Hand-over after the visit to the craft-shop chain

They want pinking shears for home sewers: hand shears that leave a row of round scallops along cloth, felt or paper instead of a straight edge. The edge decorates and slows fraying. They expect to sell 200,000 pairs a year. The shelf price leaves us a works cost of 4 euros a pair.

What they asked for:
- Scallops 7 to 10 mm wide and at least 1.5 mm deep. The user must be able to carry the pattern on from one cut to the next.
- At least 60 mm of edge per stroke, cutting cleanly to the tip. Two layers of cotton sheeting should need no more than 50 N from the hand.
- Empty, the shears close with less than 10 N at the loops. The blades open at least 60 degrees.
- Room for a thumb in one loop (30 x 16 mm overall) and three or four fingers in the other (55 x 20 mm overall). Their last shears drew complaints about hard, thin loops.
- People squeeze hard when cloth jams. Allow for 150 N on the loops without damage.
- No more than 200 g, because customers cut for an hour at a time.
- Closed, the shears go into the chain's existing pack, which takes 270 mm in length and 25 mm in thickness.

They live in a sewing drawer, indoors, and are handled with damp hands. Rust marks on cloth mean a return. The chain wants 50,000 strokes with no looseness that the owner can't cure at home with a flat screwdriver, 1 mm thick at the tip. Nobody there named a standard that applies.

Materials, processes and suppliers are ours to propose.

# The design

**What the hand gives and what the teeth get**

With room for four fingers in one loop, the hand presses about 94 mm behind the pivot. I put the first tooth 25.5 mm in front of it and the tip at 97 mm. The hand's force is then multiplied by 94/25.5 = 3.7 at the first tooth and by 94/97 = 1.0 at the tip. Spending the pack's whole 270 mm on longer blades would put the tip at about 127 mm, and the ratio there would fall to 0.74. The shears stay at about 240 mm.

The hard squeeze is the worst load. With 150 N on the loops and a jam at the first tooth, the teeth see 150 x 3.7 = 550 N and the pivot about 700 N.

**Getting scallops out of strip**

The teeth must stand across the gap between the blades. Notches 2 mm deep in the face of a flat 2.5 mm strip would leave 0.5 mm of steel. A 4.5 mm bar would keep 2.5 mm under them, but it carries that thickness over the whole blade and needs forging or far more milling. The cost aim decides for 2.5 mm strip with one edge bent up into a flange, and the teeth go along the flange's top.

The plates lie 4 mm apart. The teeth reach 1 mm to either side of the middle, so a crest stays about 1 mm off the opposite plate. Near the pivot and on the shanks the flanges stop 1.2 mm short of the middle and pass each other freely.

The material is stainless 420, which hardens for an edge and resists damp hands. Strength is no problem. The weakest section is the thumb blade's shank where it enters the handle, about 11 mm wide and 40 mm behind the pivot: 150 N x 54 mm gives about 160 MPa, and the hardened steel yields above 1000 MPa.

**Rows that mesh at every angle**

The finger blade has round hollows between narrow crests, and the thumb blade has the matching lobes. Both rows have nine scallops at 8 mm pitch, set at the same distances from the pivot, so a lobe always meets its own hollow. The lobes have a radius of 3.99 mm and the hollows 4.01 mm, which leaves 0.02 mm between the rows.

Behind the edge the flanks run straight, 8 degrees toward the tip and falling 15 degrees, so only the edges touch. Straight flanks also let the side of an end mill cut the row. The narrowest notch has a radius of 1.01 mm and takes a 1.5 mm cutter. A ramp and a land lead the first teeth together.

The cutting faces pass 9 mm beside the pivot. If they were straight, they would cross at only 2 x asin(9/97) = 11 degrees at the tip. A convex face of 670 mm radius raises that to about 19 degrees. The face leans out 5 degrees, which gives the edge its bevel.

**Pressing the edges together**

Cloth pries the rows apart, so something must push them together and follow the wear. A plain rivet is cheapest, but the owner can't reset it. A coil spring doesn't fit the pack: head, blades, washer and nut take 18.6 mm of the 25, and four turns of 2 mm wire need 8 mm. Two stock disc springs in series, DIN 2093 B 12.5, take 1.35 mm. Half a turn back from flat, they give an estimated 200 N.

A ring spacer all round the bolt could carry that force itself and leave the teeth with none. The spacer therefore bears on the thumb blade only behind the bolt, on a raised pad centred 5.9 mm from the axis. The force rocks the toothed ends together: 200 x 5.9/(25.5 + 5.9) = 38 N at the first tooth and 11 N at the tip. In normal cutting the pad carries at most 200 N on 27 mm², or 7 MPa; oiled acetal on steel takes about 10 MPa. Each blade is also bowed 0.6 mm toward its mate at the tip, and the edge pressure springs it straight.

**One bolt, one moving joint**

The bolt is pressed 0.015 mm tight into the thumb blade, and the finger blade turns on its 5.95 mm journal with 0.05 mm of play. Two flats on the journal key a phosphor bronze washer. The blade rubs on that washer, and its drag never reaches the springs or the nut. The nut has an M4 thread, a 1.2 mm screwdriver slot and a reusable threadlocker.

**Grips that don't bite**

Loops thick enough to be comfortable hold about 320 mm x 90 mm² = 29 cm³. In steel that is about 220 g, over the limit before any blade is added. They have to be plastic. At 150 N I estimate 68 MPa at the finger loop's roots and 56 MPa at the thumb loop's. ABS fails at about 45 MPa, while moist PA6-GF30 holds about 110 MPa, so the handles are glass-filled nylon, 12 mm thick. Weld lines hold about half as much, so the gates must keep them off the roots.

They are moulded round the tangs, which saves screws and a joining step. Two holes in the thumb tang, a slight flare of the finger tang and a step in each flange lock the plastic in place. The thick necks and tails are cored from below against sink marks and long cycles. Soft TPE liners, moulded in as a second shot, fill the cores flush. The bar that the fingers press stays solid at its root.

A block on the finger handle meets the thumb handle and ends the stroke once the last teeth have crossed.

**Making 200,000 pairs**

- Blades: blanked, flanged and bowed in a press, milled, hardened, ground, then lapped in pairs.
- Bolt and nut: cold formed, with the bolt's thread rolled and the nut's tapped. The bolt's seats are hardened and ground.
- Spacer: moulded. Washer: blanked from strip.
- Bought: the disc springs.

**Order of assembly**

1. Lap each pair of blades, wash it and keep it together.
2. Mould the handles on the tangs, then the liners in the loops.
3. Press the bolt into the thumb blade.
4. Add the spacer, oil the joint, and lay the finger blade over the spacer's peg.
5. Add the washer, both discs and the nut with its threadlocker.
6. Run the nut down until the discs are flat and ease it half a turn.
7. Try the cut along the whole row.

**Check against the brief**

- Scallops: met, 8 mm wide (7 to 10) and 2 mm deep (at least 1.5). The user sets the first tooth into the last arc to carry on.
- Edge per stroke: met, about 71 mm against 60 mm.
- Two layers of cotton under 50 N, clean to the tip: to be tested.
- Closing empty under 10 N: to be tested. With friction of 0.15, pad and washer resist with 200 x 0.15 x 11 = 330 N·mm and the tip with 11 x 0.15 x 97 = 160 N·mm. Over 94 mm that is about 5 N.
- Opening: met, 132 degrees against 60, where the finger blade meets the thumb handle.
- Loops: met, about 36 x 19 mm and 65 x 24 mm overall against 30 x 16 mm and 55 x 20 mm. Comfort is to be tried.
- 150 N on the loops: to be tested. The blades and, away from weld lines, the loops have margin on paper; the bolt's seat isn't worked out.
- Mass: estimated near 150 g against 200 g, to be weighed.
- Pack: met, about 240 mm long and 20 mm thick over the bolt's head and the nut, against 270 mm and 25 mm.
- Rust: all the metal is stainless steel apart from the bronze washer; to be tested with damp hands.
- 50,000 strokes: to be tested. The springs take up wear along the bolt, and the slot takes a 1 mm screwdriver. Wear across the journal can't be reset; if it shows, the finger blade needs a bush.
- 4 euros: not costed. Bent strip, moulded-on handles and stock springs serve it. Milling and lapping 800 pairs a working day must be quoted before release.
- Standards: none named; the buyer must confirm that none applies.

Weak spots still open:
- The bolt's seat in the thumb blade is only 2.5 mm long on 6 mm. The 12.5 mm head, drawn down by the springs, steadies it with 200 x 6.25 = 1250 N·mm, but a hard jam at the first tooth tilts it with 700 x 6.5 = 4550 N·mm. The pressure at the seat's edges must be worked out first, and the jam needs a test.
- The 0.02 mm between the rows depends on lapping out what hardening moves, so blades can't be swapped between pairs. Hardening trials must show how much that is.

design.py (build123d, millimetres) builds the pieces and their assembly, and ends with product, the parts list, where each made piece names the folder of its shop programs. Its other words: bodies: what moves as one, the first standing still; joins: how the copies of a body hold; joints: a tree, each at 0 in the pose drawn; holds_by: the pair that keeps a setting, or hand, or load; lifted: off the floor for this move; flexible: thin and springy; stops: copies that meet at the end of a range; order: each copy with the way it comes from, and how far; show: about six seconds of the product at work; in_place: wound, tied or threaded where it sits; yearly: how many are made in a year; spec: the ratings, loads, sizes and flows of such a product.

FILE: design.py
"""Scallop-cut pinking shears. Pieces are drawn about the pivot, with z = 0 midway between the blades."""
from functools import cache
from math import acos, asin, atan2, ceil, cos, degrees, hypot, radians, sin, sqrt, tan

from build123d import *


# Blades: each lies with its teeth up and its cutting face toward -y.
STRIP = 2.5
GAP = 4  # between the plates
BACK_Z = GAP / 2 + STRIP  # outer face of a plate
BEND_R = 1  # inside the flange
BEVEL = 5  # the cutting face leans out
EDGE_APEX, EDGE_R = (5, -9), 670  # the convex cutting face; closed, the edges have passed each other at the tip
SHANK_R, PLATE_W = 25, 21  # the shank's curves, and the plate's width before it is trimmed
TIP = 97  # from the pivot
BOW = 0.6  # each blade curves so far toward its mate at the tip, and the edge pressure springs it straight
PIVOT_D = 6
THUMB_SHANK = [(12.5, -9), (36, -20.5), (58, -25)]  # corners of the flange
THUMB_BACK = [(-95.5, 5), (-77, 7), (-45, 8), (0, 8), (18, 8)]
THUMB_HEEL = [(32, -4.5), (43, -11.5), (57, -12.5)]
FINGER_SHANK = [(11, -9), (56, -13)]
FINGER_BACK = [(-96, 6), (-77, 8.5), (-45, 9.5), (10, 8)]
FINGER_HEEL = [(29, 3), (44, 0.8), (55, 1)]
THUMB_BARB, FINGER_BARB, BARB_Z = 42, 39, 1.5  # inside the handle the flange stands at its full height again
TANG_HOLE_D, THUMB_HOLES = 4, [(46, -16), (52.5, -17)]  # anchor the thumb handle
FORK, FORK_W = [(44.5, -3.8), (56, -3.3)], 5.2  # a slot in the end of the finger tang

# Teeth: lobes on the thumb blade and hollows on the finger blade, at the same distances from the pivot; the rows are lapped as a pair
PITCH, SCALLOPS, FIRST_CREST = 8, 9, 25.5
LOBE_R, CREST_R = 4, 1
RISE = sqrt((LOBE_R + CREST_R) ** 2 - (PITCH / 2) ** 2)  # from a crest's centre up to a lobe's
DEPTH = LOBE_R + CREST_R - RISE
TOOTH_PLAY = 0.01  # on each row; the springs take it up
SKEW, FALL = 8, 15  # the flanks run straight across the flange, toward the tip and downward, so that only the edges touch
FLANK_TILT, FLANK_W = (FALL - 90, 0, -SKEW), 3.2  # stands the flanks upright; they run out into the bend so far behind the face
LAND_FROM = 12  # from the pivot; the edges ride on the land before the first teeth meet
RELIEF = 1.2  # round the pivot and on the shanks the flanges pass clear
RAMP = [(-8, -RELIEF), (-18, 0.3)]  # leads up to the land

# Pivot: the springs press the finger blade against the spacer's pad, which lies behind the bolt and so rocks the teeth together
HEAD_D, HEAD_SIDE, HEAD_DOME = 12.5, 1.5, 1.3
NECK_D, JOURNAL_D = PIVOT_D + 0.015, PIVOT_D - 0.05  # a light press in the thumb blade; the finger blade turns and rocks on it, oiled
TAPER = 0.3  # lead-in at each end of the journal
FLATS, FLATS_Z = 4.5, -BACK_Z + 0.3  # on the journal's end; they key the washer, so that springs and nut turn with the bolt
WASHER_T, WASHER_PLAY = 0.8, 0.1  # the finger blade runs on it
THREAD_D, THREAD_PITCH = 4, 0.7  # ISO M4, with a reusable threadlocker that lets the nut be reset
BLANK_D = THREAD_D - 0.65 * THREAD_PITCH  # the shank where the rolled thread runs out
DISC_D, DISC_BORE, DISC_T, DISC_FREE = 12.5, 6.2, 0.5, 0.85  # DIN 2093 B 12.5, drawn at its free height
DISC_FITTED = DISC_T + THREAD_PITCH / 4  # the nut is run down until both are flat and eased half a turn, for about 200 N
NUT_D, NUT_SIDE = 13, 1.3
NUT_H, NUT_FLAT_D, NUT_SINK = 6, 7, 0.3
RECESS_D, RECESS_DEPTH = 6.3, 1.8  # clears the journal and the thread's run-out until the discs are flat
SLOT_W, SLOT_DEPTH = 1.2, 1.2  # for a screwdriver; the bolt ends at its floor
NUT_Z = -BACK_Z - WASHER_T - 2 * DISC_FITTED
JOURNAL_END = NUT_Z - 0.35  # it centres both discs before the nut meets them
THREAD_Z, BOLT_END = JOURNAL_END - THREAD_PITCH, NUT_Z - NUT_H + SLOT_DEPTH
SPACER_L, SPACER_W, SPACER_BORE, TAIL_T = 16, 10, 6.3, 2
PAD_FROM, PAD_R, PAD_H = 4.5, 7.8, 0.15  # as wide as the spacer, against rolling; within the thumb blade's back at any opening
PEG_X, PEG_HOLE_D, PEG_D, PEG_H = 8.5, 3, 2.75, 1.5  # keys the spacer to the finger blade

# Handles: each outline is a fair curve drawn inside these corners, of which the first six frame the front face
HANDLE_T = 12
ROUNDING = [(0, 0), (1.6, 0.03), (3, 0.08), (4.2, 0.2), (5.1, 0.4), (5.7, 0.68), (HANDLE_T / 2, 1)]  # height, share of the way in
FRONT_CORNERS, FRONT_IN, SIDE_IN = 6, 1.7, 2.5  # how far the flat faces end inside the outline
THUMB_RIM = [(38.5, 25.5), (32.5, 24), (36.5, 20.5), (42, 13.5), (44, 7.5), (49.5, 8.5), (62, 10.5), (79.5, 12.5), (100.5, 19.5), (113.5, 27.5),
             (122, 38.5), (120, 44.5), (110, 48), (94, 50.5), (76.5, 47.5), (64.5, 40), (56.5, 29.5), (46.5, 27)]
FINGER_RIM = [(49, 3.5), (43.5, 3.5), (41.5, -1), (34.5, -9), (30, -15.5), (36.5, -15.5), (46.5, -15.5), (58.5, -16.5), (71.5, -23), (89, -27.5),
              (111.5, -23.5), (129, -13), (142, 5), (144, 18.5), (136, 25.5), (122.5, 22), (101.5, 17), (82, 10), (61.5, 5)]
STOP_AT, STOP_SIZE, STOP_ANGLE = (50.5, 5.6), (5.5, 6, 5), 9  # ends the cut when the last teeth have crossed
DRAFT = 1

# Liners: the seam on the handle's faces, and the opening at mid-height
THUMB_SEAM = [(60.5, 23.5), (64.5, 17), (79, 17), (97.5, 23), (111, 32.5), (114, 42), (99, 46.5), (80.5, 45), (67.5, 36)]
THUMB_OPENING = [(71, 28.5), (74.5, 23.5), (84, 21.5), (97, 25), (106.5, 32.5), (108, 39), (97, 44), (83, 42), (73.5, 35.5)]
FINGER_SEAM = [(58, -8), (60, 1.5), (77, 4), (96.5, 8.5), (114.5, 15), (129.5, 20.5), (137, 13), (131.5, -2.5), (115, -17.5), (92.5, -22.5), (71, -19)]
FINGER_OPENING = [(66, -7.5), (68.5, 0), (80, 0.5), (98, 2.5), (115, 10.5), (127, 16), (132.5, 10), (128.5, -1), (113, -15), (93, -20), (74, -16)]
KEY_SHARE = 0.1  # the handle's ridge that keys a liner reaches this far toward the opening
LAND_SHARE = 0.3  # the liner lies flush with the handle this far
# The thick necks and tails are cored from below, and the liners fill the pockets flush
THUMB_POCKET = [(45, 17), (47, 11.5), (53, 12.5), (64, 13.5), (80, 18.5), (97, 25), (110, 30), (120.5, 41), (111, 45), (97, 44), (82, 43), (68, 38),
                (57, 28), (59.5, 24), (59, 18.5), (52, 18)]
FINGER_POCKET = [(56.5, 0.5), (56, -6), (56, -13), (66, -16), (76, -17), (93, -21), (114, -16), (131, -5), (140, 9), (139.5, 20), (130, 21),
                 (115, 13.5), (97, 7), (77, 2.5), (65, -10), (57.5, -9), (59, 1)]  # the bar that the fingers press stays solid at its root
POCKET_DEPTH = 5.9
CORE_W, CORE_DEPTH = 2.8, 8.5  # the finger pocket reaches up through the tang's slot

OPENING = 132  # until the finger blade meets the thumb handle
FLIP = Rot(180, 0, 0)
LIE = Pos(0, 0, 12.84) * Rot(0.42, 3.45, 0)
# The bowed blades are drawn free, with the finger lever rocked until only the tips meet; the springs press it square
ROCK = 2 * BOW / (TIP + PAD_R)
ROCKED = Pos(0, 0, -(GAP + STRIP) / 2 - PAD_R * ROCK) * Rot(0, -degrees(ROCK), 0) * Pos(0, 0, (GAP + STRIP) / 2)


def swung(point, turn):
    """A point of the blade's section at the apex, carried so many degrees toward the tip. The axis leans, and that gives the bow."""
    lean = asin(2 * EDGE_R * BOW / (TIP + EDGE_APEX[0]) ** 2)
    centre = Vector(EDGE_APEX) + Vector(0, cos(lean), sin(lean)) * EDGE_R
    return centre + (Vector(point) - centre).rotate(Axis((0, 0, 0), (0, -sin(lean), cos(lean))), -turn)


def edge_path(shank):
    """The cutting face at mid-height of the teeth, from beyond the tip to the end of the tang."""
    turn = degrees((TIP + 2 * EDGE_APEX[0]) / EDGE_R)
    with BuildLine() as path:
        ThreePointArc(EDGE_APEX, swung(EDGE_APEX, turn / 2), swung(EDGE_APEX, turn))
        FilletPolyline(EDGE_APEX, *shank, radius=SHANK_R)
    return path.wire()


def flange_section(top):
    """The bent strip across the edge's apex, with the flange up to z = top."""
    lean, y = tan(radians(BEVEL)), EDGE_APEX[1]
    inner = y + STRIP / cos(radians(BEVEL))
    with BuildSketch(Plane.YZ.offset(EDGE_APEX[0])) as section:
        with BuildLine():
            a = FilletPolyline((y - top * lean, top), (y + BACK_Z * lean, -BACK_Z), (y + PLATE_W, -BACK_Z), radius=BEND_R + STRIP)
            b = FilletPolyline((inner - top * lean, top), (inner + GAP / 2 * lean, -GAP / 2), (y + PLATE_W, -GAP / 2), radius=BEND_R)
            Line(a @ 0, b @ 0)
            Line(a @ 1, b @ 1)
        make_face()
    return section.sketch


def tooth_line(side):
    """The cutting edge as (radius, z). side: 1 for hollows, -1 for lobes."""
    hollow_r, crest_r = LOBE_R + side * TOOTH_PLAY, CREST_R - side * TOOTH_PLAY
    hollow_z, crest_z = LOBE_R - DEPTH / 2, DEPTH / 2 - CREST_R
    flank = degrees(acos(RISE / (LOBE_R + CREST_R)))
    lead = degrees(acos((LOBE_R - crest_z) / (LOBE_R + CREST_R)))  # from the land up to the first crest
    land_end = FIRST_CREST - (LOBE_R + CREST_R) * sin(radians(lead))
    with BuildLine() as line:
        CenterArc((land_end, LOBE_R), hollow_r, -90, lead)
        for k in range(SCALLOPS + 1):
            CenterArc((FIRST_CREST + k * PITCH, crest_z), crest_r, 90, flank if k else lead)
            CenterArc((FIRST_CREST + k * PITCH, crest_z), crest_r, 90, -flank)
            if k < SCALLOPS:
                CenterArc((FIRST_CREST + (k + 0.5) * PITCH, hollow_z), hollow_r, -90 - flank, 2 * flank)
    return line.wire() if side > 0 else line.wire().mirror(Plane.XZ)


def on_edge(point):
    """Where a point of the tooth line lies on the cutting face."""
    (x, y), out = EDGE_APEX, point.Y * tan(radians(BEVEL))
    reach, centre = EDGE_R + out, hypot(x, y + EDGE_R)
    turn = atan2(x, y + EDGE_R) + acos((centre ** 2 + reach ** 2 - point.X ** 2) / (2 * centre * reach))
    return swung((x, y - out, point.Y), degrees(turn))


def along_flanks(point):
    """A point of the tooth line, on the cutting face and turned so that z runs along the flanks."""
    return (Rot(*FLANK_TILT) * Pos(on_edge(point))).position


def edge_arcs(side):
    """The row from the land to the tip, as short arcs of three points each."""
    arcs = []
    for edge in tooth_line(side).edges().sort_by(Axis.X):
        count = ceil(edge.length / 2)
        spots = sorted(edge.positions([k / count / 2 for k in range(2 * count + 1)]), key=lambda p: p.X)
        arcs += [[along_flanks(p) for p in spots[2 * k:2 * k + 3]] for k in range(count)]
    return arcs


def tooth_gaps(shank, side):
    """What is cut from the flange to leave the land and the teeth."""
    arcs = [[(p.X, p.Y) for p in arc] for arc in edge_arcs(side)]
    land, first, last = along_flanks(Vector(LAND_FROM, 0)), arcs[0][0], arcs[-1][-1]
    with BuildPart() as part:
        with BuildSketch(Plane(Rot(*FLANK_TILT).inverse())):
            with BuildLine():
                for arc in arcs:
                    ThreePointArc(*arc)
                Polyline(first, (land.X, land.Y), (land.X, PLATE_W), (last[0], PLATE_W), last)
            make_face()
        extrude(amount=TIP / 2, both=True)
        with BuildSketch(Plane.YZ.offset(EDGE_APEX[0])):
            with Locations((EDGE_APEX[1], 0)):
                Rectangle(2 * FLANK_W, 2 * STRIP)
        sweep(path=edge_path(shank), mode=Mode.INTERSECT)
    return part.part


def blade(shank, back, heel, barb, side):
    """A flanged strip, trimmed to its outline, with its row of teeth and its pivot hole."""
    with BuildPart() as part:
        sweep(flange_section(BARB_Z), edge_path(shank))
        with BuildSketch():  # outline of tip, back and tang
            with BuildLine():
                Spline(*back)
                ThreePointArc(back[-1], *heel[:2])
                Polyline(*heel[1:], (heel[-1][0], shank[-1][1] - 2), (-TIP, shank[-1][1] - 2), (-TIP, 0))
                TangentArc((-TIP, 0), back[0], tangent=(0, 1))
            make_face()
        extrude(amount=BACK_Z, both=True, mode=Mode.INTERSECT)
        with BuildSketch(Plane.XZ):  # relief and ramp
            Polygon((barb, -RELIEF), *RAMP, (RAMP[-1][0], BACK_Z), (barb, BACK_Z), align=None)
        extrude(amount=TIP, both=True, mode=Mode.SUBTRACT)
        add(tooth_gaps(shank, side), mode=Mode.SUBTRACT)
        Hole(PIVOT_D / 2)
    return part.part


@cache
def make_thumb_blade():
    with BuildPart() as part:
        add(blade(THUMB_SHANK, THUMB_BACK, THUMB_HEEL, THUMB_BARB, -1))
        with Locations(*THUMB_HOLES):
            Hole(TANG_HOLE_D / 2)
    return part.part


@cache
def make_finger_blade():
    with BuildPart() as part:
        add(blade(FINGER_SHANK, FINGER_BACK, FINGER_HEEL, FINGER_BARB, 1))
        with Locations((PEG_X, 0)):
            Hole(PEG_HOLE_D / 2)
        with BuildSketch():
            SlotArc(Edge.make_line(*FORK), FORK_W)
        extrude(amount=-2 * BACK_Z, mode=Mode.SUBTRACT)
    return part.part


def between(first, second, share):
    return [Vector(a) + (Vector(b) - Vector(a)) * share for a, b in zip(first, second)]


def threes(corners):
    """Each corner between its two neighbours."""
    ring = [Vector(p) for p in corners]
    return zip(ring[-1:] + ring, ring, ring[1:] + ring[:1])


def fair(corners, z):
    """A smooth closed curve inside these corners, at height z."""
    points = [(a + 4 * p + b) / 6 + Vector(0, 0, z) for a, p, b in threes(corners)]
    return Wire(Edge.make_spline(points, periodic=True, parameters=list(range(len(points) + 1))))


def cushion(middle, face, levels=ROUNDING):
    """A body that runs from one outline at z = 0 to another on both its flat faces."""
    half = Solid.make_loft([fair(between(middle, face, share), z) for z, share in levels])
    return half + half.mirror(Plane.XY)


def inset(corners, distances):
    """Each corner moved inward by its distance."""
    return [p + ((b - p).normalized() + (p - a).normalized()).normalized().rotate(Axis.Z, 90) * distance for (a, p, b), distance in zip(threes(corners), distances)]


def handle_body(rim):
    return cushion(rim, inset(rim, [FRONT_IN] * FRONT_CORNERS + [SIDE_IN] * len(rim)))


def liner_seat(seam, opening, pocket):
    floor = inset(pocket, [POCKET_DEPTH * tan(radians(DRAFT))] * len(pocket))
    return (cushion(between(seam, opening, KEY_SHARE), seam, [ROUNDING[0], ROUNDING[-1]])
            + Solid.make_loft([fair(pocket, -HANDLE_T / 2), fair(floor, POCKET_DEPTH - HANDLE_T / 2)]))


def grip_room(seam, opening):
    return cushion(opening, between(seam, opening, LAND_SHARE))


def neck_core():
    with BuildPart() as part:
        with BuildSketch(Plane.XY.offset(-HANDLE_T / 2)):
            SlotArc(Edge.make_line(*FORK), CORE_W)
        extrude(amount=CORE_DEPTH, taper=DRAFT)
        fillet(part.edges().group_by(Axis.Z)[-1], CORE_W / 4)
    return part.part


def stop_block():
    with BuildPart() as part:
        with BuildSketch():
            with Locations(STOP_AT):
                RectangleRounded(*STOP_SIZE[:2], 0.8, rotation=STOP_ANGLE)
        extrude(amount=STOP_SIZE[2] / 2, both=True, taper=DRAFT)
        fillet(part.edges().group_by(Axis.Z)[0] + part.edges().group_by(Axis.Z)[-1], 0.5)
    return part.part


@cache
def make_thumb_handle():
    with BuildPart() as part:
        add(handle_body(THUMB_RIM))
        add([liner_seat(THUMB_SEAM, THUMB_OPENING, THUMB_POCKET), FLIP * make_thumb_blade()], mode=Mode.SUBTRACT)
    return part.part


@cache
def make_finger_handle():
    with BuildPart() as part:
        add([handle_body(FINGER_RIM), stop_block()])
        add([liner_seat(FINGER_SEAM, FINGER_OPENING, FINGER_POCKET), neck_core(), make_finger_blade()], mode=Mode.SUBTRACT)
    return part.part


def make_thumb_liner():
    with BuildPart() as part:
        add(liner_seat(THUMB_SEAM, THUMB_OPENING, THUMB_POCKET))
        add(grip_room(THUMB_SEAM, THUMB_OPENING), mode=Mode.SUBTRACT)
    return part.part


def make_finger_liner():
    with BuildPart() as part:
        add([liner_seat(FINGER_SEAM, FINGER_OPENING, FINGER_POCKET), neck_core()])
        add(grip_room(FINGER_SEAM, FINGER_OPENING), mode=Mode.SUBTRACT)
    return part.part


def make_pivot_bolt():
    r = THREAD_D / 2
    with BuildPart() as part:
        with BuildSketch(Plane.XZ):
            with BuildLine():
                crown = (0, BACK_Z + HEAD_SIDE + HEAD_DOME)
                TangentArc(crown, (HEAD_D / 2, BACK_Z + HEAD_SIDE), tangent=(1, 0))
                Polyline((HEAD_D / 2, BACK_Z + HEAD_SIDE), (HEAD_D / 2, BACK_Z), (NECK_D / 2, BACK_Z), (NECK_D / 2, GAP / 2), (JOURNAL_D / 2, GAP / 2 - TAPER),
                         (JOURNAL_D / 2, JOURNAL_END + TAPER), (JOURNAL_D / 2 - TAPER, JOURNAL_END), (BLANK_D / 2, JOURNAL_END),
                         (BLANK_D / 2, THREAD_Z), (r, THREAD_Z), (r, BOLT_END), (0, BOLT_END), crown)
            make_face()
            fillet(vertices().group_by(Axis.X)[-1], 0.3)
        revolve(axis=Axis.Z)
        with BuildSketch(Plane.XY.offset(FLATS_Z)):
            Circle(PIVOT_D)
            Rectangle(FLATS, PIVOT_D, mode=Mode.SUBTRACT)
        extrude(amount=JOURNAL_END - FLATS_Z, mode=Mode.SUBTRACT)
    return part.part


def make_thrust_washer():
    with BuildPart() as part:
        with BuildSketch():
            Circle(NUT_D / 2)
            with BuildSketch(mode=Mode.SUBTRACT):
                Circle((JOURNAL_D + WASHER_PLAY) / 2)
                Rectangle(FLATS + WASHER_PLAY, NUT_D, mode=Mode.INTERSECT)
        extrude(amount=WASHER_T)
    return part.part


def nut_dome():
    return RadiusArc((NUT_D / 2, NUT_SIDE), (NUT_FLAT_D / 2, NUT_H), -NUT_D * 0.6)


def make_pivot_nut():
    r, dome = THREAD_D / 2, nut_dome()
    with BuildPart() as part:
        with BuildSketch(Plane.XZ):
            with BuildLine():
                add(dome)
                Polyline(dome @ 1, (r + NUT_SINK, NUT_H), (r, NUT_H - NUT_SINK), (r, RECESS_DEPTH),
                         (RECESS_D / 2, RECESS_DEPTH), (RECESS_D / 2, 0), (NUT_D / 2, 0), dome @ 0)
            make_face()
            fillet(vertices().group_by(Axis.X)[-1], 0.2)
        revolve(axis=Axis.Z)
        with Locations((0, 0, NUT_H)):
            Box(NUT_D, SLOT_W, 2 * SLOT_DEPTH, mode=Mode.SUBTRACT)
    return part.part


def make_spacer():
    with BuildPart() as part:
        with BuildSketch():
            SlotArc(Edge.make_line((0, 0), (SPACER_L - SPACER_W, 0)), SPACER_W)
        extrude(amount=GAP, taper=DRAFT)
        with BuildSketch(Plane.XY.offset(TAIL_T)):
            Circle(SPACER_L)
            Circle(PAD_R, mode=Mode.SUBTRACT)
        extrude(amount=GAP, mode=Mode.SUBTRACT)
        with Locations((PAD_FROM, 0, GAP)):
            Box(SPACER_W, SPACER_W, 2 * PAD_H, align=(Align.MAX, Align.CENTER, Align.CENTER), mode=Mode.SUBTRACT)
        with Locations((PEG_X, 0)):
            Cylinder(PEG_D / 2, 2 * PEG_H)
        Hole(SPACER_BORE / 2)
    return part.part


def make_disc_spring():
    cone = DISC_FREE - DISC_T
    with BuildPart() as part:
        with BuildSketch(Plane.XZ):
            Polygon((DISC_BORE / 2, 0), (DISC_D / 2, cone), (DISC_D / 2, DISC_FREE), (DISC_BORE / 2, DISC_T), align=None)
        revolve(axis=Axis.Z)
    return part.part


if __name__ == "__main__":
    washer_z = -BACK_Z - WASHER_T - (PAD_R + NUT_D / 2) * ROCK
    springs = LIE * Pos(0, 0, (washer_z + NUT_Z) / 2)
    disc_spring = make_disc_spring()
    assembly = Compound(children=[
        LIE * ROCKED * make_finger_blade(),  # Finger blade-1
        LIE * ROCKED * make_finger_handle(),  # Finger handle-1
        LIE * ROCKED * make_finger_liner(),  # Finger liner-1
        LIE * FLIP * make_thumb_blade(),  # Thumb blade-1
        LIE * make_thumb_handle(),  # Thumb handle-1
        LIE * make_thumb_liner(),  # Thumb liner-1
        LIE * make_pivot_bolt(),  # Pivot bolt-1
        LIE * ROCKED * Pos(0, 0, -GAP / 2) * make_spacer(),  # Spacer-1
        LIE * Pos(0, 0, washer_z) * make_thrust_washer(),  # Thrust washer-1
        springs * disc_spring,  # Disc spring-1
        springs * FLIP * disc_spring,  # Disc spring-2
        LIE * Pos(0, 0, NUT_Z) * FLIP * make_pivot_nut(),  # Pivot nut-1
    ])

UP = Plane(LIE).z_dir
STEEL, NYLON, PINK, GREY = "stainless steel 420", "PA6-GF30", "#fb4a78 plastic", "#4e4e50 rubber"
product = {
    "name": "Scallop pinking shears",
    "yearly": 200000,
    "pieces": {
        "Finger blade": {"folder": "finger_blade", "material": STEEL, "finish": "stainless steel"},
        "Thumb blade": {"folder": "thumb_blade", "material": STEEL, "finish": "stainless steel"},
        "Finger handle": {"folder": "finger_handle", "material": NYLON, "finish": PINK},
        "Thumb handle": {"folder": "thumb_handle", "material": NYLON, "finish": PINK},
        "Finger liner": {"folder": "finger_liner", "material": "TPE", "finish": GREY},
        "Thumb liner": {"folder": "thumb_liner", "material": "TPE", "finish": GREY},
        "Pivot bolt": {"folder": "pivot_bolt", "material": STEEL, "finish": "stainless steel",
                       "threads": [{"male": True, "d": THREAD_D, "pitch": THREAD_PITCH, "from": [0, 0, BOLT_END], "to": [0, 0, THREAD_Z]}]},
        "Pivot nut": {"folder": "pivot_nut", "material": "stainless steel 304", "finish": "stainless steel",
                      "threads": [{"male": False, "d": THREAD_D, "pitch": THREAD_PITCH, "from": [0, 0, RECESS_DEPTH], "to": [0, 0, NUT_H]}]},
        "Spacer": {"folder": "spacer", "material": "acetal (POM)", "finish": "black plastic"},
        "Thrust washer": {"folder": "thrust_washer", "material": "phosphor bronze", "finish": "bronze"},
        "Disc spring": {"bought": "disc spring DIN 2093 B 12.5 x 6.2 x 0.5", "material": "stainless spring steel 301", "finish": "stainless steel", "flexible": True},
    },

    "bodies": {"finger lever": ["Finger blade-1", "Finger handle-1", "Finger liner-1", "Spacer-1"],
               "thumb lever": ["Thumb blade-1", "Thumb handle-1", "Thumb liner-1", "Pivot bolt-1", "Thrust washer-1", "Disc spring-1", "Disc spring-2", "Pivot nut-1"]},
    "joins": [["Finger handle-1", "Finger blade-1", "overmould"], ["Finger liner-1", "Finger handle-1", "overmould"],
              ["Thumb handle-1", "Thumb blade-1", "overmould"], ["Thumb liner-1", "Thumb handle-1", "overmould"],
              ["Pivot bolt-1", "Thumb blade-1", "press"], ["Pivot bolt-1", "Pivot nut-1", "glue"]],
    "joints": [{"name": "open", "type": "hinge", "on": "finger lever", "moves": "thumb lever", "at": LIE.position, "axis": UP, "range": [0, OPENING], "lifted": True,
                "holds_by": ["Spacer-1", "Thumb blade-1"]}],  # the washer and the crossing edges rub as well
    "stops": [{"joint": "open", "at": 0, "between": ["Thumb handle-1", "Finger handle-1"]},
              {"joint": "open", "at": OPENING, "between": ["Thumb handle-1", "Finger blade-1"]}],
    "order": [{"group": "thumb", "steps": [{"put": ["Thumb blade-1"]}, {"put": ["Thumb handle-1"], "from": [1, 0, 0], "travel": 30}, {"put": ["Thumb liner-1"], "in_place": "poured"}]},
              {"group": "finger", "steps": [{"put": ["Finger blade-1"]}, {"put": ["Finger handle-1"], "from": [1, 0, 0], "travel": 30}, {"put": ["Finger liner-1"], "in_place": "poured"}]},
              {"put": ["@thumb"]},
              {"put": ["Pivot bolt-1"], "from": UP, "travel": 20},
              {"put": ["Spacer-1"], "from": -UP, "travel": 15},
              {"put": ["@finger"], "from": -UP, "travel": 20},
              {"put": ["Thrust washer-1"], "from": -UP, "travel": 10},
              {"put": ["Disc spring-1"], "from": -UP, "travel": 10},
              {"put": ["Disc spring-2"], "from": -UP, "travel": 10},
              {"put": ["Pivot nut-1"], "from": -UP, "travel": 10}],
    "spec": {"size": [240, None, None], "grams": 168, "loads": [{"joint": "open", "newtons": 150}]},
    "show": [{"move": {"open": 66}, "seconds": 1.5}, {"move": {"open": 0}, "seconds": 1.5}, {"move": {"open": 40}, "seconds": 1.2}, {"move": {"open": 0}, "seconds": 1.5}],
}
